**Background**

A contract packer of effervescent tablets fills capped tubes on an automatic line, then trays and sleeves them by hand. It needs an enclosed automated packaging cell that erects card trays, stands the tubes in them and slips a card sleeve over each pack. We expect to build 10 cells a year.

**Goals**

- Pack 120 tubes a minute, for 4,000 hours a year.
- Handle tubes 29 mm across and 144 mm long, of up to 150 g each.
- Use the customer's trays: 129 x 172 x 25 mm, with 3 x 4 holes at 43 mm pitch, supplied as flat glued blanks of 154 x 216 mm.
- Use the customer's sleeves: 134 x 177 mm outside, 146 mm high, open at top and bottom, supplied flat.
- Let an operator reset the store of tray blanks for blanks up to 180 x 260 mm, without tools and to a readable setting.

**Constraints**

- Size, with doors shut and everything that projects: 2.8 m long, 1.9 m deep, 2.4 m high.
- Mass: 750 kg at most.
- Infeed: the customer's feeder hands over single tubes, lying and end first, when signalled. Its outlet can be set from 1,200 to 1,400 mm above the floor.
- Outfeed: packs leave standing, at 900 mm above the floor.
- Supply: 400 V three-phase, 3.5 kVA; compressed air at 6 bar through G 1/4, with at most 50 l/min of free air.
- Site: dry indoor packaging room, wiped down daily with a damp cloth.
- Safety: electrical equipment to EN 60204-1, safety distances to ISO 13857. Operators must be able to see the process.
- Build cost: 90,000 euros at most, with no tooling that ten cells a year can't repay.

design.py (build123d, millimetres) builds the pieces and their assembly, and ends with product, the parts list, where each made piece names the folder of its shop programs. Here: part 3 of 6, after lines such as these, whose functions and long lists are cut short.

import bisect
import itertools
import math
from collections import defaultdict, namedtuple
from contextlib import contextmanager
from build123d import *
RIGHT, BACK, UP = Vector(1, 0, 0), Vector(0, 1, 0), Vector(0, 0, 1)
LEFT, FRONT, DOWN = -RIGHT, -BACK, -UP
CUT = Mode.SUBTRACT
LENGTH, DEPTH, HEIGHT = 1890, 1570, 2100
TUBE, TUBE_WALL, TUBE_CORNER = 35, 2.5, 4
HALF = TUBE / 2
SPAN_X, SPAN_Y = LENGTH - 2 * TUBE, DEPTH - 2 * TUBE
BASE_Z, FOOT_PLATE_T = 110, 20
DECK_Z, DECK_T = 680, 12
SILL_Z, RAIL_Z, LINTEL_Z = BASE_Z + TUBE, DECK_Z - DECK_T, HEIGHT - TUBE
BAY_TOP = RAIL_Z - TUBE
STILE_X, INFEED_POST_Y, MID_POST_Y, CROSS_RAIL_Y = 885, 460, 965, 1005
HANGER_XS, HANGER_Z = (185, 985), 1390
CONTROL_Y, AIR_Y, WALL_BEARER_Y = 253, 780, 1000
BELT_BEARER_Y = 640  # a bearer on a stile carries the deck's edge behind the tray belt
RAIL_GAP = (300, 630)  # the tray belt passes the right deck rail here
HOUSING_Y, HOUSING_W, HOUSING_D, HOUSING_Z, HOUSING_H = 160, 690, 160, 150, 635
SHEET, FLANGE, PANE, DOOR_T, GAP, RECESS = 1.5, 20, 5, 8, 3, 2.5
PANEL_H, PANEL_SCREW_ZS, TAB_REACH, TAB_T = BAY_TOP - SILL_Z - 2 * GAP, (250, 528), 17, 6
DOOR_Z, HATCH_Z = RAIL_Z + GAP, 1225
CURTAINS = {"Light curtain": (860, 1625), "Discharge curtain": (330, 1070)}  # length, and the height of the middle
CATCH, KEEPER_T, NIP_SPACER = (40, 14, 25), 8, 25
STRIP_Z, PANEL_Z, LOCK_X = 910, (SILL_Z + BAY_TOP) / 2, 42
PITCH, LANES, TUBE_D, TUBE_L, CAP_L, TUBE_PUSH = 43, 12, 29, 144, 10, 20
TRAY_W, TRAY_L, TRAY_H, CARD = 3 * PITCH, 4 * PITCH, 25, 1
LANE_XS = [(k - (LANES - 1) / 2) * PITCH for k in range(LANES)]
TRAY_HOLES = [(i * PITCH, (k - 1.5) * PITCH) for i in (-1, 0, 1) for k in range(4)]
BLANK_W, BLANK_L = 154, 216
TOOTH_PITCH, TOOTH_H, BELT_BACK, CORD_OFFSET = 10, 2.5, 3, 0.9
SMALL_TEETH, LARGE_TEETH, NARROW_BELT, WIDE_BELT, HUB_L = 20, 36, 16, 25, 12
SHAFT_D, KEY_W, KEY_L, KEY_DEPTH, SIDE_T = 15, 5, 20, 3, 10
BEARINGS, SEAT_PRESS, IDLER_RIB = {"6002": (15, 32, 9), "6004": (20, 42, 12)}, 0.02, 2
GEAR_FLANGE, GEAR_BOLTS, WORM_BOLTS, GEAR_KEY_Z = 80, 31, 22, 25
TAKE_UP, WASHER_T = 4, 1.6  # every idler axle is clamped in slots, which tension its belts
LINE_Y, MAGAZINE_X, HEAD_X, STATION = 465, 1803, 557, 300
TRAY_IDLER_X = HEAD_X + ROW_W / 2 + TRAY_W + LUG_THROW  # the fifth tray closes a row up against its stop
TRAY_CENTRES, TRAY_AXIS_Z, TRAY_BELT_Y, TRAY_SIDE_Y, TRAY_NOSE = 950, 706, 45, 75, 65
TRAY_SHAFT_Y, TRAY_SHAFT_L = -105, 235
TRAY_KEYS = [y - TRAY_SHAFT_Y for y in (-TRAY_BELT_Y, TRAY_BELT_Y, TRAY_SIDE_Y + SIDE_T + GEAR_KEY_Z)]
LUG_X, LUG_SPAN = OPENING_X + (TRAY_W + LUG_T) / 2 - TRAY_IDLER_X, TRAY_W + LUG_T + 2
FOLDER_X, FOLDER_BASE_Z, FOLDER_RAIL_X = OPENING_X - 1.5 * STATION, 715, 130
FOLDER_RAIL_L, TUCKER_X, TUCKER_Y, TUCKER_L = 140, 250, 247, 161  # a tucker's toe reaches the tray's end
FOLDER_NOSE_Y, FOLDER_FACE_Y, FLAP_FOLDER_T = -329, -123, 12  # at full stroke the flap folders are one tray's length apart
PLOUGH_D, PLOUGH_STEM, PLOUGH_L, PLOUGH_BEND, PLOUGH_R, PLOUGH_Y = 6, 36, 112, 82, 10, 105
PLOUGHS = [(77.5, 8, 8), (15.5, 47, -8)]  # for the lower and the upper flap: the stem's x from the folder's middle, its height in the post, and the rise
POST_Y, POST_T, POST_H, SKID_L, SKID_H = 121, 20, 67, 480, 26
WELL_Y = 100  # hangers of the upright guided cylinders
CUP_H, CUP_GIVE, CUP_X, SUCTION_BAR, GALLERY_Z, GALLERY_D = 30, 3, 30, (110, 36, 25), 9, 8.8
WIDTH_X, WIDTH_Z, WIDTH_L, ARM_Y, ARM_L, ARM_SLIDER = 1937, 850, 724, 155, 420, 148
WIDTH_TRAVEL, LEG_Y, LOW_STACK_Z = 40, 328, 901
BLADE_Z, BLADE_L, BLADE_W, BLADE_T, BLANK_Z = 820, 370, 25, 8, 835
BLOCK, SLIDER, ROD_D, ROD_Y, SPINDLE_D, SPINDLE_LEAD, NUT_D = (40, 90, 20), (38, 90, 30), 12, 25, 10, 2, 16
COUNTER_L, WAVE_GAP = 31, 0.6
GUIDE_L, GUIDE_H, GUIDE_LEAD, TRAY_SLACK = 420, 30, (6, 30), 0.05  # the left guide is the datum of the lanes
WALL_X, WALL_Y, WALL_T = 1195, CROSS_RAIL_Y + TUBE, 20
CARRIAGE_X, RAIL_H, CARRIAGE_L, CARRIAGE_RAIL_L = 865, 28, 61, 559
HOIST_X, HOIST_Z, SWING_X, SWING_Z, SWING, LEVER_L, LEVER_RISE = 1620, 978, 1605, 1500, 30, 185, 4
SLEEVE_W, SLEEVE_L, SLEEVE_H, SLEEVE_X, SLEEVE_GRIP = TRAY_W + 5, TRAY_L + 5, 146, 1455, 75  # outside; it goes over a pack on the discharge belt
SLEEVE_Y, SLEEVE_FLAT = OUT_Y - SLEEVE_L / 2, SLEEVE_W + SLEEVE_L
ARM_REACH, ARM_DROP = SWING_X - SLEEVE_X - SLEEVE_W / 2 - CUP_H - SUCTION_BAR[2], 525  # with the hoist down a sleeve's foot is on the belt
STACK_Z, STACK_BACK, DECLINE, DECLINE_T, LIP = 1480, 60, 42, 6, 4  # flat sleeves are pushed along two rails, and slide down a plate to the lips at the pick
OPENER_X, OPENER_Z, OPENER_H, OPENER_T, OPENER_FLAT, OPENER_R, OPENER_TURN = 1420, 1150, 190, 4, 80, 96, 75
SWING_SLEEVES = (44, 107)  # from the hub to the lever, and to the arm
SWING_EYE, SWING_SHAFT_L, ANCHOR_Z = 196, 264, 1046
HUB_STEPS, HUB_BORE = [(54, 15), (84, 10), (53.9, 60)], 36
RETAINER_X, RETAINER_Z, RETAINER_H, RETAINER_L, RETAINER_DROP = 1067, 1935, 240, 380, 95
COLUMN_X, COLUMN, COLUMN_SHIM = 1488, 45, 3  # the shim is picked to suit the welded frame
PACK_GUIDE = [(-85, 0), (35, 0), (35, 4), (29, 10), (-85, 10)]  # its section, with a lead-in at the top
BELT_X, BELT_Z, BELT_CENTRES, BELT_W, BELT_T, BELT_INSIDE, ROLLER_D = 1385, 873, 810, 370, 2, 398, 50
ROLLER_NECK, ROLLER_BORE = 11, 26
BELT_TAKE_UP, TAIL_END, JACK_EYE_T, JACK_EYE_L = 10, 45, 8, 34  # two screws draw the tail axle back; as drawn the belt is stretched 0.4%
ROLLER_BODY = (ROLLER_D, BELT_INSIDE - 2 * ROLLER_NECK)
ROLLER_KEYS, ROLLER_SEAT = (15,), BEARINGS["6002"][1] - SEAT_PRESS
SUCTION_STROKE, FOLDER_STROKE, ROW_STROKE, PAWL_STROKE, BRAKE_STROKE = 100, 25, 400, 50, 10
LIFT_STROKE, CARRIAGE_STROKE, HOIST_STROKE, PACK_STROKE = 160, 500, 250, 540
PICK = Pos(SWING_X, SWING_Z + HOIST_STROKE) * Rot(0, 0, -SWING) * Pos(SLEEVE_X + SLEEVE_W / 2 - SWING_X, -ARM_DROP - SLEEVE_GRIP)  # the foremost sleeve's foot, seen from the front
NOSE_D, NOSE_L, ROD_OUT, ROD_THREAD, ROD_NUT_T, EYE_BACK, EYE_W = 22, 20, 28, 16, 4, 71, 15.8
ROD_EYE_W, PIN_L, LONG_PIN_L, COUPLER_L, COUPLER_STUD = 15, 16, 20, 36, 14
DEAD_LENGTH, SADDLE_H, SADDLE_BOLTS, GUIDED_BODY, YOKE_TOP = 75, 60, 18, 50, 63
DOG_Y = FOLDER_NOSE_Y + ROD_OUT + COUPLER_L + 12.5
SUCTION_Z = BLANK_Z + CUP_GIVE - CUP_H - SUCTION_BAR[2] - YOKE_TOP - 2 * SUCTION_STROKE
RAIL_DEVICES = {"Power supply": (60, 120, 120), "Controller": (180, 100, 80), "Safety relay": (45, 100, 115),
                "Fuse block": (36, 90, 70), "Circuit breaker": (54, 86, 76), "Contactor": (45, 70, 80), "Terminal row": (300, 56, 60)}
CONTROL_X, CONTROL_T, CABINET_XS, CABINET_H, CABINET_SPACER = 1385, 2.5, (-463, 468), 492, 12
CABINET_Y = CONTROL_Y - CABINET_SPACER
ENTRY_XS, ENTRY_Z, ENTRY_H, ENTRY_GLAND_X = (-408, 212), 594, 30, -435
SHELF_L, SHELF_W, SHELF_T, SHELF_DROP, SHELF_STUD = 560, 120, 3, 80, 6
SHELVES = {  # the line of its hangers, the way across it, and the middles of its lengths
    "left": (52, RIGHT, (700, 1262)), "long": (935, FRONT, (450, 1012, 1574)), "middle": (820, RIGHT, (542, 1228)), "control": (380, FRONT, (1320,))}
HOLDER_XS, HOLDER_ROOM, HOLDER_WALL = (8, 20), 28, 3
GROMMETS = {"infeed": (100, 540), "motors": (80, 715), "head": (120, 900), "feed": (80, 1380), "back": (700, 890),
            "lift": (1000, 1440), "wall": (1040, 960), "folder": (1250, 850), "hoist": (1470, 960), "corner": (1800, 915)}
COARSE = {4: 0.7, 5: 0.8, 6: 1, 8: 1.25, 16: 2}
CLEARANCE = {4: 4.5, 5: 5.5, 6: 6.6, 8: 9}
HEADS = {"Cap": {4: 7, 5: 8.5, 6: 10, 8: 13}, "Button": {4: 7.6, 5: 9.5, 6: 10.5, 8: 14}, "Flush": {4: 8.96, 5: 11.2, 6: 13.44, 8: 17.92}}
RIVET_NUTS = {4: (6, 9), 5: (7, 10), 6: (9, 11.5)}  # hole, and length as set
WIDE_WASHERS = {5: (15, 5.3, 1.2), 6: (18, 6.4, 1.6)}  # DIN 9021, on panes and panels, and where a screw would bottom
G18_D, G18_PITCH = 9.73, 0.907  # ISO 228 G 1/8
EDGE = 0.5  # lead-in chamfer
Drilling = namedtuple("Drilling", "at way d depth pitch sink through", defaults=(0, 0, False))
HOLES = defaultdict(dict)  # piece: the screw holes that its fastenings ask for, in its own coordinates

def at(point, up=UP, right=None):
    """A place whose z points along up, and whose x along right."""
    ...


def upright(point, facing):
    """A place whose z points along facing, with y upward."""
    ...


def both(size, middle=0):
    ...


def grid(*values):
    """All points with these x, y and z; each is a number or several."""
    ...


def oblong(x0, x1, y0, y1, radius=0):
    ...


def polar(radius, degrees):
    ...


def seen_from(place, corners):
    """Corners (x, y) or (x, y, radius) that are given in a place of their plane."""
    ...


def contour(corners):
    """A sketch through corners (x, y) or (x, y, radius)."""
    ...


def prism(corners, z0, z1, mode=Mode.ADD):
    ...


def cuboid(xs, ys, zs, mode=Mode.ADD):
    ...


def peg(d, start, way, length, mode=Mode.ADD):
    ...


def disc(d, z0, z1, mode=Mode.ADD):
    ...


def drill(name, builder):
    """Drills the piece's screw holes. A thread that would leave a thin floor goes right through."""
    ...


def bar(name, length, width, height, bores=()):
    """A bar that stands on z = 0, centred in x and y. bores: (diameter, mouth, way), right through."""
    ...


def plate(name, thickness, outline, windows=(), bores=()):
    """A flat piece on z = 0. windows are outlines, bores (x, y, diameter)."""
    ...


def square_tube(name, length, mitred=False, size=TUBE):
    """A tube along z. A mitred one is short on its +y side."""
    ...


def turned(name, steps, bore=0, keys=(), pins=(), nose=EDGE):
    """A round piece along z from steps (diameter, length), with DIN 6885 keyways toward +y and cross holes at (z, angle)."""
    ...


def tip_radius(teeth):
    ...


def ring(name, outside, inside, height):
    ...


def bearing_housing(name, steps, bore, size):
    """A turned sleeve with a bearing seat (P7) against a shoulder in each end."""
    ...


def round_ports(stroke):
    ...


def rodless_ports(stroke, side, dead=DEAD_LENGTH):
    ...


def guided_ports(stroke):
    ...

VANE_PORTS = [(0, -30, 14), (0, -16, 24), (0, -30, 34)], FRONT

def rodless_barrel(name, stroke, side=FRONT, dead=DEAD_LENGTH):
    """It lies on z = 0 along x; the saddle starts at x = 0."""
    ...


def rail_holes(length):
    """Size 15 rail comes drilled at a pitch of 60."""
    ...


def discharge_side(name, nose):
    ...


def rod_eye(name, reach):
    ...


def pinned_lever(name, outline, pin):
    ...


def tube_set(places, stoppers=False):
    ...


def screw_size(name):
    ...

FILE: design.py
def make_sleeve_opener():
    """A rolled plough: as the arm swings past, it folds a sleeve's side panel back until the sleeve is square"""
    with BuildPart() as piece:
        cuboid((0, OPENER_FLAT), (0, OPENER_H), (-OPENER_T, 0))
        revolve(piece.faces().sort_by(Axis.X)[0], Axis((0, 0, -OPENER_T - OPENER_R), FRONT), OPENER_TURN)
        drill("Sleeve opener", piece)
    return piece.part


def make_retainer_plate():
    return plate("Retainer plate", 8, oblong(-92, 45, -RETAINER_H, 0, 2))


def make_retainer_link():
    return plate("Retainer link", 8, oblong(*both(46), *both(45), 3))


def make_carton_retainer():
    """The foremost sleeve leans on the hook with its upper edge, square to the cups."""
    edge = Pos(-RETAINER_X - SLIDER[0] / 2, RETAINER_DROP - RETAINER_Z) * PICK * Pos(0, SLEEVE_H)
    hook = seen_from(edge, [(-12, 6), (0, 3), (0, -LIP), (6, -LIP, 2), (14, 22, 6)])
    return plate("Carton retainer", 12, [(0, 46), (0, -95, 8), *hook, (12, -52, 4), (12, 46)])


def make_hoist_top_plate():
    return plate("Hoist top plate", 12, [(-70, -95), (70, -95), (70, 0), (50, 0), (50, -36, 3), (-62, -36, 3), (-62, 0), (-70, 0)])


def make_hoist_foot_plate():
    return plate("Hoist foot plate", 12, oblong(*both(70), -95, 0))


def make_hoist_gusset():
    return plate("Hoist gusset", 12, [(0, 0), (95, 0), (95, 14), (14, 140), (0, 140)])


def make_hoist_cylinder():
    return rodless_barrel("Hoist cylinder", HOIST_STROKE, side=BACK)


def make_hoist_carriage():
    return plate("Hoist carriage", 12, [(-50, -500), (60, -500), (60, -90), (44, -20), (44, 44, 43), (-44, 44, 43), (-44, -400), (-50, -410)], bores=[(0, 0, 54)])


def make_swing_hub():
    return bearing_housing("Swing hub", HUB_STEPS, HUB_BORE, "6004")


def make_lever_sleeve():
    return turned("Lever sleeve", [(25, SWING_SLEEVES[0] - 0.2)], bore=20.2)


def make_arm_sleeve():
    return turned("Arm sleeve", [(25, SWING_SLEEVES[1] - 0.4)], bore=20.2)


def make_swing_shaft():
    return turned("Swing shaft", [(20, SWING_SHAFT_L)], pins=[(8, LEVER_RISE - SWING - 90), (SWING_SHAFT_L - 8, 0)])


def make_swing_lever():
    return pinned_lever("Swing lever", [(-18, -18, 12), (18, -18, 12), (18, 14), (11, LEVER_L + 11, 9), (-11, LEVER_L + 11, 9), (-18, 14)], RIGHT)


def make_carton_arm():
    toe, heel = -ARM_REACH, -ARM_DROP
    outline = [(18, 18, 12), (-18, 18, 12), (-18, heel + 50, 30), (toe, heel + 20), (toe, heel - 20), (18, heel - 20, 20)]
    return pinned_lever("Carton arm", outline, RIGHT)


def make_spring_pin():
    return ring("Spring pin", 5.04, 3, 36)


def make_swing_anchor():
    return bar("Swing anchor", 25, 35, 81)


def make_swing_rod_eye():
    return rod_eye("Swing rod eye", SWING_EYE)


# ---------------------------------------------------------------- Discharge

def make_column():
    return square_tube("Column", LINTEL_Z - COLUMN_SHIM - DECK_Z - 10, size=COLUMN)


def make_column_end_plate():
    return plate("Column end plate", 5, oblong(*both(COLUMN / 2), -COLUMN / 2, 60, 4), bores=[(0, 0, 8)])


def make_column_shim():
    return plate("Column shim", COLUMN_SHIM, oblong(*both(COLUMN / 2), 38, 62, 4), bores=[(x, 50, CLEARANCE[8]) for x in both(12)])


def make_guide_clamp():
    return bar("Guide clamp", 80, 30, 30, [(12, (-25, 0, 0), UP)])


def make_guide_rod():
    return turned("Guide rod", [(ROD_D - 0.05, 240)])


def make_clamping_lever():
    with BuildPart() as piece:
        disc(6, 0, 12)
        disc(14, 12, 36)
        prism(oblong(0, 55, *both(4), 3), 28, 36)
    return piece.part


def make_pack_guide():
    """It keeps a sleeve square down to the tray"""
    with BuildPart() as piece:
        extrude(Plane.YZ * contour(PACK_GUIDE), 80, both=True)
        drill("Pack guide", piece)
    return piece.part


def make_discharge_front_side():
    return discharge_side("Discharge front side", [(BELT_CENTRES - 70, -27), (BELT_CENTRES - 40, -36), (BELT_CENTRES + 36, -36, 20), (BELT_CENTRES + 36, 36, 20), (BELT_CENTRES - 40, 36), (BELT_CENTRES - 70, 27)])


def make_discharge_back_side():
    return discharge_side("Discharge back side", [(BELT_CENTRES + 29, -27, 26), (BELT_CENTRES + 29, 27, 26)])


def make_discharge_leg():
    return bar("Discharge leg", 50, 20, BELT_Z + 20 - DECK_Z)


def make_slider_bed():
    return plate("Slider bed", 10, oblong(*both(BELT_CENTRES / 2 - 40), *both(BELT_INSIDE / 2)), [oblong(*both(320), *both(30, y), 25) for y in (-110, 0, 110)])


def make_tail_roller():
    return bearing_housing("Tail roller", [ROLLER_BODY], ROLLER_BORE, "6002")  # no crown


def make_tail_axle():
    return turned("Tail axle", [(SHAFT_D, BELT_INSIDE)])


def make_tail_axle_ring():
    return ring("Tail axle ring", 21, SHAFT_D + 0.4, ROLLER_NECK - JACK_EYE_T - 0.5)


def make_jack_eye():
    return plate("Jack eye", JACK_EYE_T, [(-JACK_EYE_L, -16), (16, -16, 12), (16, 16, 12), (-JACK_EYE_L, 16)], bores=[(0, 0, SHAFT_D + 0.2)])


def make_jack_lug():
    return bar("Jack lug", 40, 20, 8)


def make_drive_roller():
    return turned("Drive roller", [(SHAFT_D, 61), ROLLER_BODY, (20, ROLLER_NECK), (SHAFT_D, 10)], keys=ROLLER_KEYS)  # no crown


def make_discharge_belt():
    with BuildPart() as piece:
        with BuildSketch():
            with Locations((BELT_CENTRES / 2, 0)):
                SlotCenterToCenter(BELT_CENTRES, ROLLER_D + 2 * BELT_T)
                SlotCenterToCenter(BELT_CENTRES, ROLLER_D, mode=CUT)
        extrude(amount=BELT_W / 2, both=True)
    return piece.part


# ---------------------------------------------------------------- What the cell works on

def card_tray(ends):
    with BuildPart() as piece:
        cuboid(both(TRAY_W / 2 - TRAY_SLACK), both(TRAY_L / 2 - 0.2), (0, TRAY_H))
        cuboid(both(TRAY_W / 2 - CARD), both(TRAY_L / 2 - ends), (CARD, TRAY_H - CARD), CUT)
        for x, y in TRAY_HOLES:
            peg(TUBE_D - 0.04, (x, y, TRAY_H), DOWN, CARD, CUT)
    return piece.part


def make_tray():
    return card_tray(ends=CARD)


def make_open_tray():
    return card_tray(ends=0)  # its flaps are left out


def make_blank_stack():
    with BuildPart() as piece:
        cuboid(both(BLANK_W / 2 - 0.3), both(BLANK_L / 2 - 0.3), (0, 20))
        for x, y in TRAY_HOLES:
            peg(TUBE_D - 0.04, (x, y, 20), DOWN, CARD, CUT)
    return piece.part


def make_sleeve():
    return plate("Sleeve", SLEEVE_H, oblong(*both(SLEEVE_W / 2), *both(SLEEVE_L / 2)), [oblong(*both(SLEEVE_W / 2 - CARD), *both(SLEEVE_L / 2 - CARD))])


def make_sleeve_stack():
    x, y = polar(-90, SWING - DECLINE)
    return plate("Sleeve stack", SLEEVE_FLAT, [(0, 0), (0, SLEEVE_H), (x, y + SLEEVE_H), (x, y)])


def make_tube_row():
    return tube_set(grid(LANE_XS, 0))


def make_stopper_row():
    return tube_set(grid(LANE_XS, 0), stoppers=True)


def make_lying_tube():
    return tube_set([(0, 0)])


def make_lying_stopper():
    return tube_set([(0, 0)], stoppers=True)


def make_pack_tubes():
    return tube_set(TRAY_HOLES)


def make_pack_stoppers():
    return tube_set(TRAY_HOLES, stoppers=True)


# ---------------------------------------------------------------- Fitting: places, screws and joints, in the order of assembly

PLACES, BODY_OF = {}, {}
ORDER, JOINS, JOINTS, DRIVES, COUPLES, LOOPS, STOPS, SPRINGS = [], [], [], [], [], [], [], []
BENCHES = [ORDER]

PORTS = {}  # air drive: its body, its mouths and the way they point
DEVICES = {}  # device on the control plate: the middle of its back, and its height
HOLDERS = {}  # cable holder: its place; what it holds runs along its x
SHELF_PLACES = []  # each length of cable shelf: its line and its place
THIN = {}  # copy that is too thin to tap: the steps among which its rivet nuts are set, and where
WORLD = Location()


def spot(place, point):
    return (place * Pos(point)).position


def aim(place, way):
    return spot(place, way) - place.position


def copy_of(name, place, body):
    copy = f"{name}-{sum(other.rpartition('-')[0] == name for other in PLACES) + 1}"
    PLACES[copy], BODY_OF[copy] = place, body
    return copy


def step(what, way, travel=40):
    """way: where it comes from, or its straight moves from its place outward; a belt has none: it is threaded and pinned."""
    route = {"path": way} if isinstance(way, list) else {"from": way, "travel": travel} if way else {"in_place": "threaded"}
    BENCHES[-1].append({"put": what, **route})
    return what


def put(name, place, way=UP, body="frame", travel=40):
    """Fits one copy, which comes in from way."""
    return step([copy_of(name, place, body)], way, travel)[0]


def unit(fixed, moving, place, way, body, on="frame", shift=WORLD, travel=40):
    """Fits the two parts of a bought unit together."""
    return step([copy_of(fixed, place, on), copy_of(moving, place * shift, body)], way, travel)


@contextmanager
def bench(name, way=UP, travel=40):
    """What is fitted in this block is built aside, and then comes in as one."""
    BENCHES.append([])
    yield
    steps = BENCHES.pop()
    BENCHES[-1].append({"group": name, "steps": steps})
    step(["@" + name], way, travel)


def hole(copy, mouth, way, d, depth, pitch=0, sink=0, blind=False):
    back = PLACES[copy].inverse()
    mouth, way = [tuple(round(v, 4) for v in vector) for vector in (spot(back, mouth), aim(back, way))]
    holes = HOLES[copy.rpartition("-")[0]]
    if (mouth, way) not in holes or holes[mouth, way].depth < depth:
        holes[mouth, way] = Drilling(Vector(mouth), Vector(way), d, depth, pitch, sink, not (pitch or blind))


def tap(copy, mouth, way, d, engaged, pitch=None):
    pitch = pitch or COARSE[d]
    hole(copy, mouth, way, d, engaged + 2 * pitch, pitch)


def takes_rivet_nuts(*thin):
    THIN.update(dict.fromkeys(thin, (BENCHES[-1], len(BENCHES[-1]))))


def set_rivet_nuts(base, d, way, points):
    (steps, index), body = THIN[base], RIVET_NUTS[d][0]
    for point in points:
        hole(base, point, -way, body, TUBE_WALL, sink=body + 2 * EDGE)
    nuts = [copy_of(f"Rivet nut M{d}", at(point, way), BODY_OF[base]) for point in points]
    steps.insert(index, {"put": nuts, "from": way, "travel": 15})
    JOINS.extend([nut, base, "crimp"] for nut in nuts)


def screw(size, top, base, grip, way, points, frame=WORLD, sunk=0, washers=False, packing=0):
    """Screws top to base. The points lie on base's face, the heads or their washers packing and grip further along way."""
    name = size.replace(" ", " screw ")
    kind, d, length = screw_size(name)
    way, points, screws = aim(frame, way), [spot(frame, point) for point in points], []
    if base in THIN:
        set_rivet_nuts(base, d, way, points)
    clamped = packing + grip + (WIDE_WASHERS[d][2] if washers else 0)
    if washers:
        step([copy_of(f"Wide washer M{d}", at(point + way * (packing + grip), way), BODY_OF[top]) for point in points], way, 10)
    for point in points:
        hole(top, point + way * (packing + grip), -way, CLEARANCE[d], grip, sink=HEADS[kind][d] if kind == "Flush" else 0)
        if base not in THIN:
            tap(base, point, -way, d, length - clamped)
        screws.append(copy_of(name, Location(Plane(point + way * clamped, z_dir=way)), BODY_OF[top]))
    return step(screws, way, length + sunk + 1)


def screw_in_tube(size, tube, base, way, points, frame=WORLD):
    """The heads pass a hole in the tube's near wall and bear inside the far one."""
    for point in points:
        hole(tube, spot(frame, Vector(point) + way * TUBE), aim(frame, -way), 12, TUBE_WALL)
    return screw(size, tube, base, TUBE_WALL, way, points, frame, sunk=TUBE)


def through_cabinet(sheet, bolts):
    """Screws that the cabinet covers are put in from inside it, through holes too small for a finger."""
    for bolt in bolts:
        if PLACES[bolt].position.Y < CABINET_Y:
            x, y, _ = spot(PLACES[sheet].inverse(), PLACES[bolt].position)
            hole(sheet, spot(PLACES[sheet], (x, y, 0)), aim(PLACES[sheet], UP), 11.5, SHEET)


def set_screw(hub, frame, way, shaft, outside, centre=(0, 0, 0), name="Set screw M5x6"):
    """A set screw in hub that bears on a shaft; shaft and outside are radii about centre."""
    _, d, length = screw_size(name)
    centre, way = spot(frame, centre), aim(frame, way)
    tap(hub, centre + way * outside, -way, d, outside - shaft)
    put(name, Location(Plane(centre + way * (shaft + length), z_dir=way)), way, BODY_OF[hub], outside - shaft + 1)


def pivot(base, point, way, travel=28, name="Pivot screw"):
    """A shoulder screw in base, on which an eye turns."""
    tap(base, point, -way, 6, 10)
    put(name, at(point, way), way, BODY_OF[base], travel)


def joint(kind, name, point, axis, limits=None, on="frame", **more):
    JOINTS.append({"name": name, "type": kind, "on": on, "moves": name, "at": point, "axis": axis, **({"range": limits} if limits else {}), **more})


def drive(name, parts, rated, peak, speed):
    DRIVES.append({"joint": name, "by": parts, "rated": rated, "peak": peak, "speed": speed})


def air_drive(fixed, moving, place, ports, way, body, on="frame", shift=WORLD, travel=40):
    parts = unit(fixed, moving, place, way, body, on, shift, travel)
    PORTS[parts[0]] = on, [spot(place, mouth) for mouth in ports[0]], aim(place, ports[1])
    return parts


def nose_cylinder(kind, stroke, place, block, body, out=0):
    """A round cylinder, screwed into block by its nose."""
    ahead = aim(place, UP)
    tap(block, place.position, ahead, NOSE_D, NOSE_L, 1.5)
    parts = air_drive(f"{kind} cylinder", f"{kind} piston rod", place, round_ports(stroke), -ahead, body, shift=Pos(0, 0, out), travel=out + 46)
    put("Rod lock nut", place * Pos(0, 0, out + ROD_OUT - ROD_NUT_T), ahead, body, 21)
    return parts


def couple_rod(place, body):
    """A coupler on the rod of the cylinder at this place. Gives the seat of what is screwed on its stud."""
    ahead, seat = aim(place, UP), place * Pos(0, 0, ROD_OUT)
    tap(put("Rod coupler", seat, ahead, body, 21), seat.position, ahead, 8, ROD_THREAD)
    return spot(seat, (0, 0, COUPLER_L))


def rodless(name, kind, stroke, place, way=UP, side=FRONT, saddle="Rodless saddle", dead=DEAD_LENGTH, bar=6):
    parts = air_drive(kind, saddle, place, rodless_ports(stroke, side, dead), way, name)
    joint("slide", name, spot(place, (0, 0, 32)), aim(place, RIGHT), [0, stroke])
    drive(name, parts, round(250 * bar / 6), round(295 * bar / 6), 400)
    return parts


def rodless_feet(stroke, dead=DEAD_LENGTH):
    return grid((12 - dead, stroke + dead - 12), both(16), 0)


def bolt_long_rodless(barrel, base, grip, feet):
    for foot in feet:
        hole(base, spot(PLACES[barrel], foot) + DOWN * grip, UP, 5.8, grip)  # ISO 273 coarse, as the feet lie far apart
    screw("Cap M5x25", base, barrel, grip, DOWN, feet, PLACES[barrel])


def guided(name, kind, stroke, place):
    parts = air_drive(f"{kind} cylinder", f"{kind} yoke", place, guided_ports(stroke), UP, name)
    joint("slide", name, spot(place, (0, 0, stroke)), aim(place, UP), [0, stroke])
    drive(name, parts, 225, 295, 300)
    return parts


def strut(name, kind, stroke, eye, reach, anchor, lever, rear, pin, side, on):
    """A round cylinder between two shoulder screws; it turns the joint of that name."""
    ahead = (pin - rear).normalized()
    place = at(rear + ahead * (EYE_BACK + stroke), ahead, side)
    out = (pin - rear).length - EYE_BACK - stroke - ROD_OUT - reach
    barrel, rod = f"{name} cylinder", f"{name} rod"
    with bench(barrel, [side * 40, DOWN * 5]):
        parts = air_drive(f"{kind} cylinder", f"{kind} piston rod", place, round_ports(stroke), side, rod, barrel, Pos(0, 0, out))
        put("Panel nut", place, ahead, barrel, out + 50)
        put("Rod lock nut", place * Pos(0, 0, out + ROD_OUT - ROD_NUT_T), ahead, rod)
        head = put(eye, place * Pos(0, 0, out + ROD_OUT), ahead, rod)
        tap(head, PLACES[head].position, ahead, 8, ROD_THREAD)
    pivot(anchor, rear - side * (PIN_L / 2), side)
    pivot(lever, pin - side * (PIN_L / 2), side, 40)
    joint("hinge", barrel, rear, side, on=on)
    joint("slide", rod, place.position, ahead, [-out, stroke - out], on=barrel)
    LOOPS.append({"between": [rod, name], "at": pin, "axis": side})
    return parts


def keyed_shaft(name, place, keys, body):
    shaft = put(name, place, body=body)
    for middle in keys:
        put("Parallel key", place * at((0, SHAFT_D / 2 - KEY_DEPTH, middle), BACK, UP), aim(place, BACK), body)
    return shaft


def bearing(size, place, way, inner_body, outer_body):
    return unit(f"Bearing {size} outer ring", f"Bearing {size} inner ring", place, way, inner_body, outer_body, travel=30)


def seat_bearings(rings, housing, shaft):
    """The inner rings are a push fit on their shaft, drawn size for size"""
    JOINS.extend(join for outer, inner in rings for join in ([outer, housing, "press"], [inner, shaft, "press"]))


def clamp_axle(axle, end, way, washer="Axle washer", thickness=WASHER_T):
    """Clamps an axle's end to a side plate through its take-up slot."""
    tap(axle, end, -way, 8, 14)
    put(washer, at(end + way * SIDE_T, way), way, travel=12)
    put("Cap screw M8x25" if thickness == WASHER_T else "Cap screw M8x30", at(end + way * (SIDE_T + thickness), way), way, travel=31)


def idlers(kind, wheel, size, centre, belt_y, side_y, names, between=()):
    """A fixed axle along y with two idlers, each on a pair of ball bearings. between: pieces and places that the axle passes through."""
    width = BEARINGS[size][2] + IDLER_RIB / 2
    axle = put(f"{kind} axle", upright(centre + FRONT * side_y, BACK))
    for way, (piece, place) in zip((FRONT, BACK), between):
        put(piece, place, way, travel=side_y)
    for way, name in zip((FRONT, BACK), names):
        place = upright(centre + way * belt_y, way)
        with bench(name, way, side_y):
            rim = put(wheel, place, body=name)
            rings = [bearing(size, place * Pos(0, 0, z), side, "frame", name) for z, side in ((-width, -way), (IDLER_RIB / 2, way))]
        seat_bearings(rings, rim, axle)
        put(f"{kind} axle sleeve", place * Pos(0, 0, width + 0.1), way, travel=side_y)
        joint("hinge", name, place.position, BACK)
    return axle


def belt_couple(follower, driver, follows, drives, belt, **ratio):
    COUPLES.append({"follows": follower, "drive": driver, "between": [follows, drives], "belt": belt, **ratio})


def first_on(body, skip=0):
    return [copy for copy in BODY_OF if BODY_OF[copy] == body][skip]


def small_pulley(place, way, body):
    wheel = put("Small pulley", place, way, body)
    set_screw(wheel, place, FRONT, SHAFT_D / 2, 16, (0, 0, NARROW_BELT / 2 + 8))
    return wheel


def flange_bearing(place, side, body):
    housing, insert = unit("Flange bearing housing", "Flange bearing insert", place, aim(place, UP), body)
    screw("Cap M6x16", housing, side, 6, UP, grid(both(26.5), 0, 0), place)
    set_screw(insert, place, BACK, SHAFT_D / 2, 12, (0, 0, 15))


def screw_rail(rail, carriage, base, length, aside):
    """The carriage is pushed aside along the rail for the screw that it covers."""
    track = PLACES[rail]
    middle = spot(track.inverse(), PLACES[carriage].position).X
    covered = [x for x in rail_holes(length) if abs(x - middle) < CARRIAGE_L / 2 + 4]
    for xs in ([x for x in rail_holes(length) if x not in covered], covered):
        screw("Cap M4x16", rail, base, 9.7, UP, grid(xs, 0, 0), track, sunk=6)
    BENCHES[-1][-1]["aside"] = {carriage: aim(track, RIGHT) * aside}


def servo(name, place):
    """400 W, 1.27 N m at 3000 rpm, through 10:1."""
    case, motor, output = step([copy_of("Angle gearbox", place, "frame"), copy_of("Servo motor", place, "frame"), copy_of("Gearbox hollow shaft", place, name)], aim(place, UP), 70)
    joint("hinge", name, place.position, BACK)
    drive(name, [case, output], 11, 34, 1800)
    return case, output


def photocell(base, place, size="Cap M4x20", kind="Photocell"):
    """The plain kind looks along its y, the flat kind along its z."""
    screw(size, put(kind, place, aim(place, UP), travel=15), base, 12, UP, grid(both(10), 0, 0), place)


def cable_holder(name, base, point, out, way, travel=15):
    place = HOLDERS[name] = at(point, out, way)
    screw("Cap M4x12", put("Cable holder", place, out, travel=travel), base, HOLDER_WALL, UP, [(0, 0, 0)], place)


def panel_fitting(name, seat, thickness=SHEET):
    put(name, seat, aim(seat, UP), travel=65)
    put("Panel nut", seat * Pos(0, 0, -thickness - 5), aim(seat, DOWN), travel=65)


def well(name, kind, stroke, x, y, z):
    """A guided cylinder that stands on a floor hung under the deck."""
    with bench(f"{name} well", DOWN, 80):
        floor = put("Well floor", Pos(x, y, z - 12))
        hangers = [put(f"{kind} hanger", Pos(x, side, z)) for side in both(WELL_Y, y)]
        for hanger in hangers:
            screw("Cap M6x25", floor, hanger, 12, DOWN, grid(both(25), 0, 0), PLACES[hanger])
        body, yoke = guided(name, kind, stroke, Pos(x, y, z))
        screw("Cap M6x25", floor, body, 12, DOWN, grid(both(20, x), both(11, y), z))
    for hanger in hangers:
        screw("Flush M6x25", DECK, hanger, DECK_T, UP, grid(both(25), 0, RAIL_Z - z), PLACES[hanger])
    return yoke


def suction_head(place, base, body):
    length, _, height = SUCTION_BAR
    with bench(f"{body} head", [aim(place, UP) * 40, LEFT * 40]):
        manifold = put("Suction bar", place, body=body)
        seats = [("Suction cup", (x, 0, height), UP) for x in both(CUP_X)]
        seats += [(name, way * (length / 2) + UP * GALLERY_Z, way) for name, way in (("Vacuum fitting", LEFT), ("Gallery plug", RIGHT))]
        for name, point, way in seats:
            tap(manifold, spot(place, point), aim(place, -way), G18_D, 7, G18_PITCH)
            put(name, place * at(point, way), aim(place, way), body)
    screw("Cap M5x35", manifold, base, height, UP, grid(0, both(11), 0), place)


def adjuster(name, kind, length, place, blocks, sliders, on="frame", **more):
    """A spindle between two rods, with counter and knob at z = 0. blocks: (piece, depth); sliders: (piece, depth, body, hand, limits)."""
    inward, outward = aim(place, DOWN), aim(place, UP)
    lead_screw = put(f"{kind} spindle", place * Pos(0, 0, -length), body=name)
    fixed, moving = {}, []
    for piece, depth, *slide in sorted(blocks + sliders, key=lambda item: abs(item[1] - length / 2)):  # each goes on from its nearer end
        seat = place * Pos(0, 0, -depth) * Rot(0, 180, 0)
        way, travel = (outward, depth + 90) if depth < length / 2 else (inward, length - depth + 20)
        if not depth:
            collar = put("Set collar", seat * Pos(0, 0, BLOCK[2] + 0.1), way, name, travel)
            set_screw(collar, PLACES[collar], LEFT, SPINDLE_D / 2 - 0.03, SPINDLE_D, (0, 0, 5))
        if not slide:
            fixed[depth] = put(piece, seat, way, on, travel)
            continue
        body, hand, limits = slide
        seat *= Pos(0, 0, -SLIDER[2] / 2)
        with bench(body, way, travel):
            moving.append(put(piece, seat, body=body))
            nut = put("Spindle nut", seat, inward, body)
        JOINS.append([nut, moving[-1], "press"])
        joint("slide", body, seat.position, outward, limits, on, holds_by=[nut, lead_screw])
        COUPLES.append({"follows": body, "drive": name, "ratio": -hand * SPINDLE_LEAD / 360, "between": [nut, lead_screw], "unit": True, "left": hand < 0})
    step([copy_of(f"{kind} rod", place * Pos(0, y, -length), on) for y in both(ROD_Y)], inward, length)
    fixed = [fixed[depth] for depth in sorted(fixed)]
    for block, y in itertools.product(fixed, both(ROD_Y)):
        set_screw(block, PLACES[block], LEFT, ROD_D / 2 - 0.025, BLOCK[0] / 2, (0, y, BLOCK[2] / 2), "Set screw M5x12")
    put("Position counter", place, outward, on, 55)
    brake = put("Wave washer", place * Pos(0, 0, COUNTER_L), outward, on)  # its friction keeps the setting
    knob = put("Spindle knob", place * Pos(0, 0, COUNTER_L + WAVE_GAP), outward, name)
    set_screw(knob, PLACES[knob], BACK, SPINDLE_D / 2 - 0.03, 11, (0, 0, 6))
    joint("hinge", name, place.position, outward, sorted(360 * end * -hand / SPINDLE_LEAD for end in limits), on, holds_by=[brake, knob], **more)
    return fixed, moving


DECK = "Deck-1"
WELDMENT = {}  # tube: two opposite corners of the room that it takes


def weld_in(name, start, along, length, way=UP, inside=None):
    """Lays a tube of the frame from the middle of its end, and TIG-welds it to those that it meets."""
    copy = put(name, at(start, along, inside.cross(along) if inside else None), way, travel=50)
    across = Vector(HALF, HALF, HALF) - along * HALF
    low, high = Vector(start) - across, Vector(start) + across + along * length
    for other, corners in WELDMENT.items():
        shared = sorted(min(a, b) - max(c, d) for c, d, a, b in zip(low, corners[0], high, corners[1]))
        if shared[0] > -0.01 and shared[1] > HALF:
            JOINS.append([copy, other, "weld"])
    WELDMENT[copy] = low, high
    return copy


def tube_at(point):
    return next(copy for copy, (low, high) in WELDMENT.items() if all(a <= v <= b for a, v, b in zip(low, point, high)))


# The openings of the frame: a jamb's outer edge on the floor, the way to the other jamb, the way out, and the width
Bay = namedtuple("Bay", "edge along out width")


def bay(out, start, end):
    along = RIGHT if abs(out.Y) else BACK
    corner = Vector(LENGTH * (out.X > 0), DEPTH * (out.Y > 0))
    return Bay(corner + along * start, along * math.copysign(1, end - start), out, abs(end - start))


def in_bay(opening, across, z, out=0):
    return opening.edge + opening.along * across + UP * z + opening.out * out


PANELS = [
    ("Front panel", bay(FRONT, TUBE, STILE_X)),
    ("Air inlet panel", bay(BACK, TUBE, LENGTH / 2 - HALF)),
    ("Mains panel", bay(BACK, LENGTH / 2 + HALF, LENGTH - TUBE)),
    ("Left panel", bay(LEFT, TUBE, DEPTH / 2 - HALF)),
    ("Left panel", bay(LEFT, DEPTH / 2 + HALF, DEPTH - TUBE)),
    ("Corner panel", bay(RIGHT, TUBE, HOUSING_Y + SHEET)),
    ("Filler panel", bay(RIGHT, HOUSING_Y + HOUSING_W - SHEET, MID_POST_Y)),
    ("Right panel", bay(RIGHT, MID_POST_Y + TUBE, DEPTH - TUBE)),
]
PANES = [  # piece, opening, lower edge, heights of the screws on each jamb
    ("Infeed pane", bay(LEFT, INFEED_POST_Y + TUBE, MID_POST_Y), DOOR_Z, [(760, 1155, 1550, 1945)] * 2),
    ("Front guard strip", bay(RIGHT, MID_POST_Y + TUBE, DEPTH - TUBE), DOOR_Z, [(780, 1130), (700, 780)]),
    ("Back guard strip", bay(RIGHT, DEPTH - TUBE, MID_POST_Y + TUBE), STRIP_Z, [(960, 1130)]),
]
DOORS = [  # joint, piece, opening from the hinged jamb, lower edge, heights of hinges and handle
    ("front left door", "Wide door", bay(FRONT, TUBE, LENGTH / 2), DOOR_Z, (775, 1958), 1290),
    ("front right door", "Wide door", bay(FRONT, LENGTH - TUBE, LENGTH / 2), DOOR_Z, (775, 1958), 1290),
    ("discharge door", "Discharge door", bay(RIGHT, MID_POST_Y + TUBE, DEPTH - TUBE), HATCH_Z, (1330, 1958), 1437),
    ("back right door", "Wide door", bay(BACK, LENGTH - TUBE, LENGTH / 2), DOOR_Z, (775, 1958), 1290),
    ("back left door", "Wide door", bay(BACK, TUBE, LENGTH / 2), DOOR_Z, (775, 1958), 1290),
    ("carton door", "Carton door", bay(LEFT, MID_POST_Y + TUBE, DEPTH - TUBE), DOOR_Z, (775, 1958), 1290),
    ("infeed door", "Infeed door", bay(LEFT, INFEED_POST_Y, TUBE), DOOR_Z, (775, 1958), 1290),
]
TABS = {}


def tab_places(opening, thickness, jambs):
    sides = zip((0, opening.width), (opening.along, -opening.along), jambs)
    return [at(in_bay(opening, across, z, -thickness - TAB_T), opening.out, along) for across, along, heights in sides for z in heights]


def screw_to_tabs(cover, size, opening, thickness):
    for tab in TABS[opening, thickness]:
        screw(size, cover, tab, thickness, UP, [(TAB_REACH, 0, TAB_T)], PLACES[tab], washers=True)


def pane_place(opening, z, thickness=PANE):
    normal = opening.along.cross(UP)
    return at(in_bay(opening, GAP, z, -thickness if normal.dot(opening.out) > 0 else 0), normal, opening.along)


def fit_pane(name, opening, z, *_):
    screw_to_tabs(put(name, pane_place(opening, z), opening.out, travel=180), "Button M6x14", opening, PANE)


def fit_frame():
    left, right, front, back = HALF, LENGTH - HALF, HALF, DEPTH - HALF
    sill, rail, top, stile = BASE_Z + HALF, RAIL_Z - HALF, HEIGHT - HALF, STILE_X + HALF
    for name, x, y in (("Front left", left, front), ("Front right", right, front), ("Back left", left, back), ("Back right", right, back)):
        sole = put("Foot plate", Pos(x, y, BASE_Z))
        tap(sole, (x, y, BASE_Z), UP, 16, FOOT_PLATE_T)
        JOINS.append([weld_in(f"{name} post", (x, y, BASE_Z + FOOT_PLATE_T), UP, LINTEL_Z - BASE_Z - FOOT_PLATE_T), sole, "weld"])
    for name, y, z in (("Long sill", front, sill), ("Long sill", back, sill), ("Front deck rail", front, rail), ("Back deck rail", back, rail)):
        weld_in(name, (TUBE, y, z), RIGHT, SPAN_X)
    for x, z in ((left, sill), (stile, sill), (right, sill), (left, rail), (stile, rail)):
        weld_in("Cross member", (x, TUBE, z), BACK, SPAN_Y)
    weld_in("Right post", (right, MID_POST_Y + HALF, SILL_Z), UP, LINTEL_Z - SILL_Z)
    for x, y, way in ((stile, front, FRONT), (LENGTH / 2, back, BACK), (left, DEPTH / 2, LEFT), (right, BELT_BEARER_Y + HALF, RIGHT)):
        weld_in("Stile", (x, y, SILL_Z), UP, BAY_TOP - SILL_Z, way)
    for y in both(HOUSING_W / 2 - SHEET - HALF, HOUSING_Y + HOUSING_W / 2):
        weld_in("Housing stile", (right, y, SILL_Z), UP, BAY_TOP - SILL_Z)
    for name, start, end in (("Front", TUBE, RAIL_GAP[0]), ("Middle", RAIL_GAP[1], MID_POST_Y), ("Back", MID_POST_Y + TUBE, DEPTH - TUBE)):
        weld_in(f"{name} stub rail", (right, start, rail), BACK, end - start)
    for z in (sill, rail):
        weld_in("Control bearer", (STILE_X + TUBE, CONTROL_Y + HALF, z), RIGHT, SPAN_X - STILE_X)
        weld_in("Air bearer", (TUBE, AIR_Y + HALF, z), RIGHT, STILE_X - TUBE)
    for y in (WALL_BEARER_Y, BELT_BEARER_Y):
        weld_in("Wall bearer", (STILE_X + TUBE, y + HALF, rail), RIGHT, SPAN_X - STILE_X)
    for name, y in (("Infeed post", INFEED_POST_Y), ("Left post", MID_POST_Y)):
        weld_in(name, (left, y + HALF, RAIL_Z), UP, LINTEL_Z - RAIL_Z)
    weld_in("Front top rail", (0, front, top), RIGHT, LENGTH, inside=BACK)
    weld_in("Back top rail", (0, back, top), RIGHT, LENGTH, inside=FRONT)
    weld_in("Left top rail", (left, 0, top), BACK, DEPTH, inside=RIGHT)
    weld_in("Right top rail", (right, 0, top), BACK, DEPTH, inside=LEFT)
    weld_in("Cross rail", (TUBE, CROSS_RAIL_Y + HALF, top), RIGHT, SPAN_X)
    for name, x in zip(("Left", "Right"), HANGER_XS):
        weld_in(f"{name} hanger", (x + HALF, CROSS_RAIL_Y + HALF, HANGER_Z), UP, LINTEL_Z - HANGER_Z, DOWN)
        weld_in("Back stay", (x + HALF, SPAN_Y + HALF, BAY_TOP), UP, HANGER_Z + TUBE - BAY_TOP, FRONT)
        weld_in(f"{name} outrigger", (x + HALF, WALL_Y, HANGER_Z + HALF), BACK, SPAN_Y - WALL_Y)
    covers = [(opening, SHEET, RECESS, [PANEL_SCREW_ZS] * 2) for _, opening in PANELS] + [(opening, PANE, 0, jambs) for _, opening, _, jambs in PANES]
    for opening, thickness, recess, jambs in covers:
        tabs = TABS[opening, thickness] = [copy_of("Panel tab", place, "frame") for place in tab_places(opening, recess + thickness, jambs)]
        JOINS.extend([tab, tube_at(spot(PLACES[tab], (-1, 0, 0))), "weld"] for tab in step(tabs, opening.out))
    takes_rivet_nuts(*WELDMENT)
    open_ends = [at((right, y, rail), way) for y, way in zip(RAIL_GAP, (BACK, FRONT))] + [Pos(x + HALF, SPAN_Y + HALF, HANGER_Z + TUBE) for x in HANGER_XS]
    JOINS.extend([put("Tube plug", end, aim(end, UP)), tube_at(spot(end, (0, 0, -1))), "press"] for end in open_ends)  # their soft ribs are drawn as a plain shank
    for k, (x, y) in enumerate(grid((left, right), (front, back)), 1):
        with bench(f"foot {k}", DOWN):
            put("Levelling foot", Pos(x, y, 0))
            put("Foot nut", Pos(x, y, BASE_Z - 8), travel=50)


def fit_controls():
    """A welded cabinet behind the door, and the air plate in the left bay"""
    board = upright((CONTROL_X, CABINET_Y, PANEL_Z), FRONT)
    face = board * Pos(0, 0, CONTROL_T)
    with bench("control cabinet", UP, 560):
        base = put("Control plate", board)
        ends = [put("Cabinet end", at(spot(face, (x, 0, 0)), RIGHT, DOWN), FRONT) for x in (CABINET_XS[0], CABINET_XS[1] - SHEET)]
        lids = [put(f"Cabinet {side}", Pos(spot(face, (0, z, 0))), FRONT) for side, z in (("floor", -CABINET_H / 2 - SHEET), ("roof", CABINET_H / 2))]
        JOINS.extend([*pair, "weld"] for pair in [*itertools.product(ends + lids, [base]), *itertools.product(lids, ends)])
        takes_rivet_nuts(base)
        panel_fitting("Mains gland", face * Pos(ENTRY_GLAND_X, ENTRY_Z - PANEL_Z), CONTROL_T)
        JOINS.append([put("Cable entry strip", board * Pos(0, ENTRY_Z - PANEL_Z), BACK), base, "snap"])
        for name, x in (*[("Servo drive", x) for x in range(-385, -204, 60)], ("Inverter", -133), ("Inverter", -51)):
            device = put(name, face * Pos(x, 90), FRONT)
            screw("Cap M5x16", device, base, 4, UP, grid(x, both(82, 90), 0), face)
            DEVICES[device] = PLACES[device].position, 150
        screw("Button M5x12", put("Wiring duct", face * Pos(0, -60), FRONT), base, 2, UP, grid((-210, 10, 210), -60, 0), face)
        rows = {(210, 90): ["Safety relay", "Controller", "Fuse block", "Power supply"], (-210, -170): ["Circuit breaker"] * 3 + ["Contactor"] * 2, (210, -170): ["Terminal row"]}
        for (x, y), names in rows.items():
            rail = put("Top hat rail", face * Pos(x, y), FRONT)
            screw("Button M5x12", rail, base, 1, UP, grid(both(180, x), y, 0), face)
            x -= 168
            for name in names:
                width, height, _ = RAIL_DEVICES[name]
                device = put(name, face * Pos(x + width / 2, y), FRONT)
                JOINS.append([device, rail, "snap"])
                DEVICES[device] = PLACES[device].position, height
                x += width + 5
        stud = face * Pos(300, -228)
        tap(base, stud.position, BACK, 6, 6)
        put("Earth stud", stud, FRONT)
    for bearer, y in zip(("Control bearer-1", "Control bearer-2"), both((RAIL_Z - SILL_Z) / 2)):
        feet = grid(both(400), y, -CABINET_SPACER)
        step([copy_of("Cabinet spacer", board * Pos(foot), "frame") for foot in feet], UP * math.copysign(1, y))
        screw("Button M6x30", base, bearer, CONTROL_T, UP, feet, board, packing=CABINET_SPACER)
    stud = upright((CONTROL_X, CONTROL_Y + TUBE, RAIL_Z - HALF), BACK)
    tap("Control bearer-2", stud.position, FRONT, 6, 6)
    put("Earth stud", stud, BACK)

    board = upright((500, AIR_Y, PANEL_Z), FRONT)
    face = board * Pos(0, 0, CONTROL_T)
    with bench("air plate", [FRONT * 20, UP * 560]):
        base = put("Air plate", board)
        takes_rivet_nuts(base)
        screw("Cap M5x16", put("Valve terminal", face, FRONT), base, 6, UP, grid(both(183), both(35), 0), face)
        for x in (100, 150):
            screw("Cap M5x16", put("Vacuum ejector", face * Pos(x, -150), FRONT), base, 4, UP, grid(x, both(47, -150), 0), face)
    for bearer, y in zip(("Air bearer-1", "Air bearer-2"), both((RAIL_Z - SILL_Z) / 2)):
        screw("Cap M6x16", base, bearer, CONTROL_T, UP, grid(both(170), y, 0), board)


def fit_cable_shelves():
    """Under the deck every hose and cable lies on a shelf, and is tied to it"""
    for name, (line, across, middles) in SHELVES.items():
        for middle in middles:
            place = at((line, middle, RAIL_Z - SHELF_DROP) if across == RIGHT else (middle, line, RAIL_Z - SHELF_DROP), UP, across.cross(UP))
            hangers = step([copy_of("Shelf hanger", place * Pos(x, 0), "frame") for x in both(200)], DOWN, 10)
            shelf = put("Cable shelf", place * Pos(0, 0, -SHELF_T), [DOWN * 40, across * -80] if name == "middle" else DOWN)
            for hanger in hangers:
                tap(DECK, spot(PLACES[hanger], (0, 0, SHELF_DROP)), UP, 5, SHELF_STUD)
                screw("Button M5x12", shelf, hanger, SHELF_T, DOWN, [(0, 0, 0)], PLACES[hanger])
            SHELF_PLACES.append((name, place))
    cable_holder("left post", "Left post-1", (TUBE, MID_POST_Y + HALF, 1330), RIGHT, DOWN)
    cable_holder("right post", "Right post-1", (LENGTH - TUBE, MID_POST_Y + HALF, 1330), LEFT, DOWN)


def fit_deck():
    put("Deck", Pos(0, 0, RAIL_Z), FRONT, travel=DEPTH)
    for rail, y in (("Front deck rail-1", 22), ("Back deck rail-1", DEPTH - 22)):
        screw("Flush M6x25", DECK, rail, DECK_T, UP, grid(range(105, LENGTH, 560), y, RAIL_Z))
    JOINS.extend([put("Deck grommet", Pos(x, y, DECK_Z)), DECK, "snap"] for x, y in GROMMETS.values())


def fit_curtains():
    for (name, (length, z)), ys in zip(CURTAINS.items(), ((TUBE, MID_POST_Y), (MID_POST_Y + TUBE, DEPTH - TUBE))):
        for y, way in zip(ys, (BACK, FRONT)):
            seat = upright((LENGTH - 23, y, z), way)
            screw("Cap M4x25", put(name, seat, way), tube_at(spot(seat, (0, 0, -1))), 14, UP, grid(0, both(length / 2 - 15), 0), seat)


def fit_tray_belt():
    tail = Vector(TRAY_IDLER_X, LINE_Y, TRAY_AXIS_Z)
    head, name, names = tail + RIGHT * TRAY_CENTRES, "tray belt", ("tray idler 1", "tray idler 2")
    with bench(name, UP, 300):
        with bench("tray drive shaft"):
            keyed_shaft("Tray drive shaft", upright(head + BACK * TRAY_SHAFT_Y, BACK), TRAY_KEYS[:2], name)
            wheels = [small_pulley(upright(head + way * TRAY_BELT_Y, -way), way, name) for way in (FRONT, BACK)]
            put("Parallel key", at(head + Vector(0, TRAY_SHAFT_Y + TRAY_KEYS[2], SHAFT_D / 2 - KEY_DEPTH), UP, BACK), UP, name)
        with bench("tray axle"):
            axle = idlers("Tray", "Small idler", "6002", tail, TRAY_BELT_Y, TRAY_SIDE_Y, names)
        for way, wheel, idler in zip((FRONT, BACK), wheels, names):
            belt = put("Tray belt", upright(tail + way * TRAY_BELT_Y, FRONT), None)
            belt_couple(idler, name, first_on(idler), wheel, belt)
        lugs = put("Tray belt lugs", upright(tail + Vector(LUG_X, 0, tip_radius(SMALL_TEETH) + BELT_BACK), FRONT), body="tray lugs")
        sides, seat = [], upright(head + BACK * (TRAY_SIDE_Y + SIDE_T), BACK)
        for piece, way, y in (("Tray belt front side", FRONT, -TRAY_SIDE_Y), ("Tray belt back side", BACK, TRAY_SIDE_Y + SIDE_T)):
            inner = tail + way * TRAY_SIDE_Y
            with bench(piece.lower(), way, 70):
                sides.append(put(piece, upright(tail + BACK * y, FRONT)))
                slide = put("Tray slide rail", Pos(inner + Vector(TRAY_CENTRES / 2, 0, 13.2) - way * 19), -way)
                screw("Flush M6x25", sides[-1], slide, SIDE_T, way, grid(range(115, TRAY_CENTRES, 360), 0, 20.7), Pos(inner))
                if way == FRONT:
                    cable_holder("suction hose", slide, inner + Vector(610, 38, 20.7), BACK, DOWN)
                else:
                    case, output = servo(name, seat)
                    screw("Cap M6x20", sides[-1], case, SIDE_T, DOWN, grid(both(GEAR_BOLTS), both(GEAR_BOLTS), 0), seat)
            clamp_axle(axle, inner, way)
        flange_bearing(upright(head + FRONT * (TRAY_SIDE_Y + SIDE_T), FRONT), sides[0], name)
        set_screw(output, seat, FRONT, SHAFT_D / 2, 14, (0, 0, -15))
    for side, y in zip(sides, both(TRAY_SIDE_Y + SIDE_T / 2, LINE_Y)):
        screw("Cap M5x25", DECK, side, DECK_T, DOWN, grid((1100, 1420, 1740), y, DECK_Z))
    feet = grid(both(15, head.X), both(TRAY_SIDE_Y + SIDE_T / 2, LINE_Y), TRAY_AXIS_Z + 42)
    step([copy_of("Nip cover spacer", Pos(foot), "frame") for foot in feet], UP)
    cover = put("Nip cover", Pos(head + UP * (42 + NIP_SPACER)))
    for k, side in enumerate(sides):
        screw("Button M5x40", cover, side, PANE, UP, feet[k::2], washers=True, packing=NIP_SPACER)
    joint("slide", "tray lugs", PLACES[lugs].position, RIGHT, [-STATION, 0])  # the straight part of an endless run in steps of one station
    belt_couple("tray lugs", name, lugs, wheel, belt, ratio=SMALL_TEETH * TOOTH_PITCH / 360)
    yoke = well("suction bar", "Suction", SUCTION_STROKE, MAGAZINE_X, LINE_Y, SUCTION_Z)
    suction_head(Pos(MAGAZINE_X, LINE_Y, SUCTION_Z + SUCTION_STROKE + YOKE_TOP), yoke, "suction bar")


def fit_ploughs(name, base, inward):
    """Between the two stops one rod turns the lower flap up; the next turns the upper one down over it, and holds it until the folder comes."""
    seat = upright((FOLDER_X, LINE_Y - inward.Y * (POST_Y + POST_T / 2), FOLDER_BASE_Z + 10), FRONT)
    with bench(f"{name} ploughs", inward, 60):
        post = put("Plough post", seat * Pos(0, 0, -POST_T / 2))
        for x, z, rise in PLOUGHS:
            run, lift = polar(1, rise)
            along = LEFT * run + UP * lift
            put("Flap plough", at((FOLDER_X + x, LINE_Y - inward.Y * PLOUGH_Y, seat.position.Z + z), along.cross(inward), along), inward)
            set_screw(post, seat, RIGHT, PLOUGH_D / 2, 10, (x, z, 0), "Set screw M4x6")
    screw("Cap M5x20", base, post, 10, FRONT, grid((PLOUGHS[1][0], PLOUGHS[0][0] - 15), 0, 0), seat)


def fit_skid():
    """It keeps the trays down while the ploughs lift their flaps"""
    seat = Pos(FOLDER_X + PLOUGHS[1][0], LINE_Y, FOLDER_BASE_Z + 10 + POST_H)
    with bench("tray skid"):
        bridge = put("Skid bridge", seat)
        screw("Cap M5x16", bridge, put("Tray skid", seat * upright((0, 5, -SKID_H), FRONT), DOWN), 8, UP, grid(both(8), 0, 0), seat)
    for k, y in enumerate(both(POST_Y + POST_T / 2), 1):
        screw("Cap M5x16", bridge, f"Plough post-{k}", 8, UP, [(0, y, 0)], seat)


def fit_folder(side, turn):
    """One side of the flap station. Its y points at the tray line, and z = 0 is the underside of its base."""
    frame, name = Pos(FOLDER_X, LINE_Y, FOLDER_BASE_Z) * Rot(0, 0, turn), f"{side} folder"
    inward, slide_z = aim(frame, BACK), 10 + RAIL_H
    feet = grid(both(200), -275, DECK_Z - FOLDER_BASE_Z) + grid(both(290), -140, DECK_Z - FOLDER_BASE_Z)
    step([copy_of("Folder spacer", frame * Pos(foot), "frame") for foot in feet], UP)
    with bench(name):
        base = put("Folder base", frame)
        carriages = []
        for x in both(FOLDER_RAIL_X):
            track = frame * at((x, -190, 10), UP, BACK)
            rail, carriage = unit("Folder rail", "Rail carriage", track, UP, name, shift=Pos(7, 0))
            screw_rail(rail, carriage, base, FOLDER_RAIL_L, -45)
            carriages.append(carriage)
        block = put("Folder nose block", frame * upright((0, FOLDER_NOSE_Y, -17), BACK), DOWN)
        screw("Flush M5x20", base, block, 10, UP, grid(both(20), FOLDER_NOSE_Y + NOSE_L / 2, 0), frame)
        nose = frame * at((0, FOLDER_NOSE_Y, -17), BACK, UP)
        parts = nose_cylinder("Folder", FOLDER_STROKE, nose, block, name)
        stud = couple_rod(nose, name)
        dog = put("Folder dog", frame * Pos(0, DOG_Y, slide_z - 68), inward, name, 21)
        tap(dog, stud, inward, 8, COUPLER_STUD)
        with bench(f"{name} slide"):
            slide = put("Folder slide", frame * Pos(0, 0, slide_z), body=name)
            face = upright(spot(frame, (0, FOLDER_FACE_Y, slide_z + 5)) + LEFT * (STATION / 2), inward)
            screw("Flush M5x20", put("Flap folder", face, inward, name), slide, FLAP_FOLDER_T, UP, grid(both(15), 0, 0), face)
            seat = Pos(STATION / 2, 0) * frame * Pos(0, 0, slide_z - 6)
            screw("Flush M5x16", slide, put("Dust flap presser", seat, DOWN, name), 10, UP, grid(both(35), -145, 6), seat)
        screw("Flush M5x20", slide, dog, 10, UP, grid(0, both(6, DOG_Y), slide_z), frame)
        for carriage in carriages:  # its holes are M4 x 5 deep
            screw("Flush M4x14", slide, carriage, 10, UP, grid(both(13), both(13), RAIL_H), PLACES[carriage])
        fit_ploughs(name, base, inward)
        for number, hand in ((1, -1), (2, 1)):
            tucker, post = f"{side} tucker {number}", frame * Pos(hand * TUCKER_X, -TUCKER_Y, 10)
            vane = air_drive("Tucker actuator", "Tucker shaft", post, VANE_PORTS, UP, tucker)
            screw("Cap M4x16", vane[0], base, 6, UP, [(-16, -16, 0), (16, 16, 0)], post)
            arm = put("Tucker arm", post * upright((0, 0, 65), RIGHT), body=tucker)
            set_screw(arm, post, LEFT, 3, 7.5, (0, 0, 72.5))
            joint("hinge", tucker, spot(post, (0, 0, 40)), UP * -hand, [0, 90])
            drive(tucker, vane, 1, 1.25, 180)
    screw("Flush M8x60", base, DECK, FOLDER_BASE_Z + 10 - DECK_Z, UP, feet, frame)
    joint("slide", name, PLACES[parts[0]].position, inward, [0, FOLDER_STROKE])
    drive(name, parts, 158, 188, 100)


def fit_magazine_pane(name, heights, way):
    """Clear panes close the magazine's bay up to the light curtain, which the magazine itself would shade"""
    pane = put(name, upright((LENGTH, 0, 0), RIGHT), way, travel=100)
    for post, y in (("Front right post-1", HALF), ("Right post-1", MID_POST_Y + HALF)):
        screw("Cap M6x20", pane, post, PANE, RIGHT, grid(LENGTH, y, heights), washers=True)

def fit_magazine():
    back_face = WIDTH_X - BLOCK[0] / 2
    fit_magazine_pane("Lower magazine pane", (725, 940), RIGHT)
    with bench("magazine", UP, 340):
        beam = put("Magazine bar", Pos(back_face - 10, LINE_Y, WIDTH_Z + 5))
        legs = [put("Magazine leg", upright((back_face - 20, y + 10, DECK_Z), FRONT), LEFT) for y in both(LEG_Y, LINE_Y)]
        for leg in legs:
            screw("Flush M6x35", beam, leg, 20, RIGHT, grid(0, both(9, 195), 10), PLACES[leg])
        photocell(beam, at((back_face - 10, LINE_Y, LOW_STACK_Z - 6), UP, BACK))  # it calls for blanks
        with bench("width adjuster", RIGHT):
            depths = (0, (WIDTH_L - BLOCK[2]) / 2, WIDTH_L - BLOCK[2])
            arms = [("Adjuster slider", WIDTH_L / 2 - ARM_Y, "front guides", 1, [0, WIDTH_TRAVEL]), ("Adjuster slider", WIDTH_L / 2 + ARM_Y, "back guides", -1, [-WIDTH_TRAVEL, 0])]
            blocks, sliders = adjuster("width spindle", "Width", WIDTH_L, upright((WIDTH_X, LINE_Y - WIDTH_L / 2, WIDTH_Z), FRONT), [("Adjuster block", depth) for depth in depths], arms)
        for block in blocks:
            screw("Flush M5x30", beam, block, 20, RIGHT, grid(BLOCK[0] / 2, (13, 37), BLOCK[2] / 2), PLACES[block])
        face_x, arm_z = WIDTH_X + SLIDER[0] / 2, WIDTH_Z + BLOCK[1]
        left, right = both(BLANK_W / 2, MAGAZINE_X)
        near, far = both(BLANK_L / 2, LINE_Y)
        blades = {"front": [(left, LINE_Y - 50, RIGHT), (MAGAZINE_X - 15, near, BACK)], "back": [(MAGAZINE_X - 60, far, FRONT), (MAGAZINE_X + 25, far, FRONT)]}
        for side, hand, slider in zip(("front", "back"), (-1, 1), sliders):
            y, carrier, body, top = LINE_Y + hand * ARM_Y, f"{side} guides", f"{side} blades", arm_z + BLOCK[1] / 2
            with bench(f"{side} length adjuster"):
                ends = [("Arm block", 0), ("Arm block", ARM_L - BLOCK[2])]
                (head, _), (runner,) = adjuster(f"{side} spindle", "Length", ARM_L, upright((face_x, y, arm_z), RIGHT), ends, [("Arm slider", ARM_SLIDER, body, 1, [-50, 0])], carrier)
            link = put("Arm link", upright((face_x, y, WIDTH_Z), RIGHT), RIGHT, carrier)
            screw("Cap M5x16", link, slider, 8, RIGHT, grid(face_x, y, both(38, WIDTH_Z)))
            screw("Cap M5x16", link, head, 8, RIGHT, grid(face_x, both(13, y), arm_z - 37))
            moving = (f"{side.title()} blade holder", Pos(face_x - ARM_SLIDER, y, top), runner, blades[side])
            fixed = ("End blade holder", Pos(face_x - 10, y, top + 6) * Rot(90 + 90 * hand, 0, 0) * Pos(0, 0, -6), head, [(right, y - hand * 80, LEFT)])
            for piece, place, base, stands in (moving, fixed):
                with bench(f"{side} {piece.lower()}"):
                    holder = put(piece, place, body=BODY_OF[base])
                    for x, blade_y, inward in stands:
                        foot = upright(Vector(x, blade_y, BLADE_Z) - inward * BLADE_T, inward)
                        blade = put("Magazine blade", foot, inward, BODY_OF[base])
                        screw("Flush M4x16", blade, holder, BLADE_T, UP, grid(both(6), top + 6 - BLADE_Z, 0), foot)
                        nub = foot * Pos(0, BLANK_Z - BLADE_Z - HEADS["Button"][5] / 2, BLADE_T)  # a screw head strips off one blank at a time
                        tap(blade, nub.position, -inward, 5, BLADE_T)
                        put("Button screw M5x8", nub, inward, BODY_OF[base])
                screw("Cap M5x20", holder, base, 12, UP, grid(place.position.X, both(13, y), top))
    for leg in legs:
        through_cabinet("Cabinet roof-1", screw("Cap M6x25", DECK, leg, DECK_T, FRONT, grid((-80, -55), 0, 10), PLACES[leg], sunk=50))
    fit_magazine_pane("Upper magazine pane", (1040, 1170), UP)
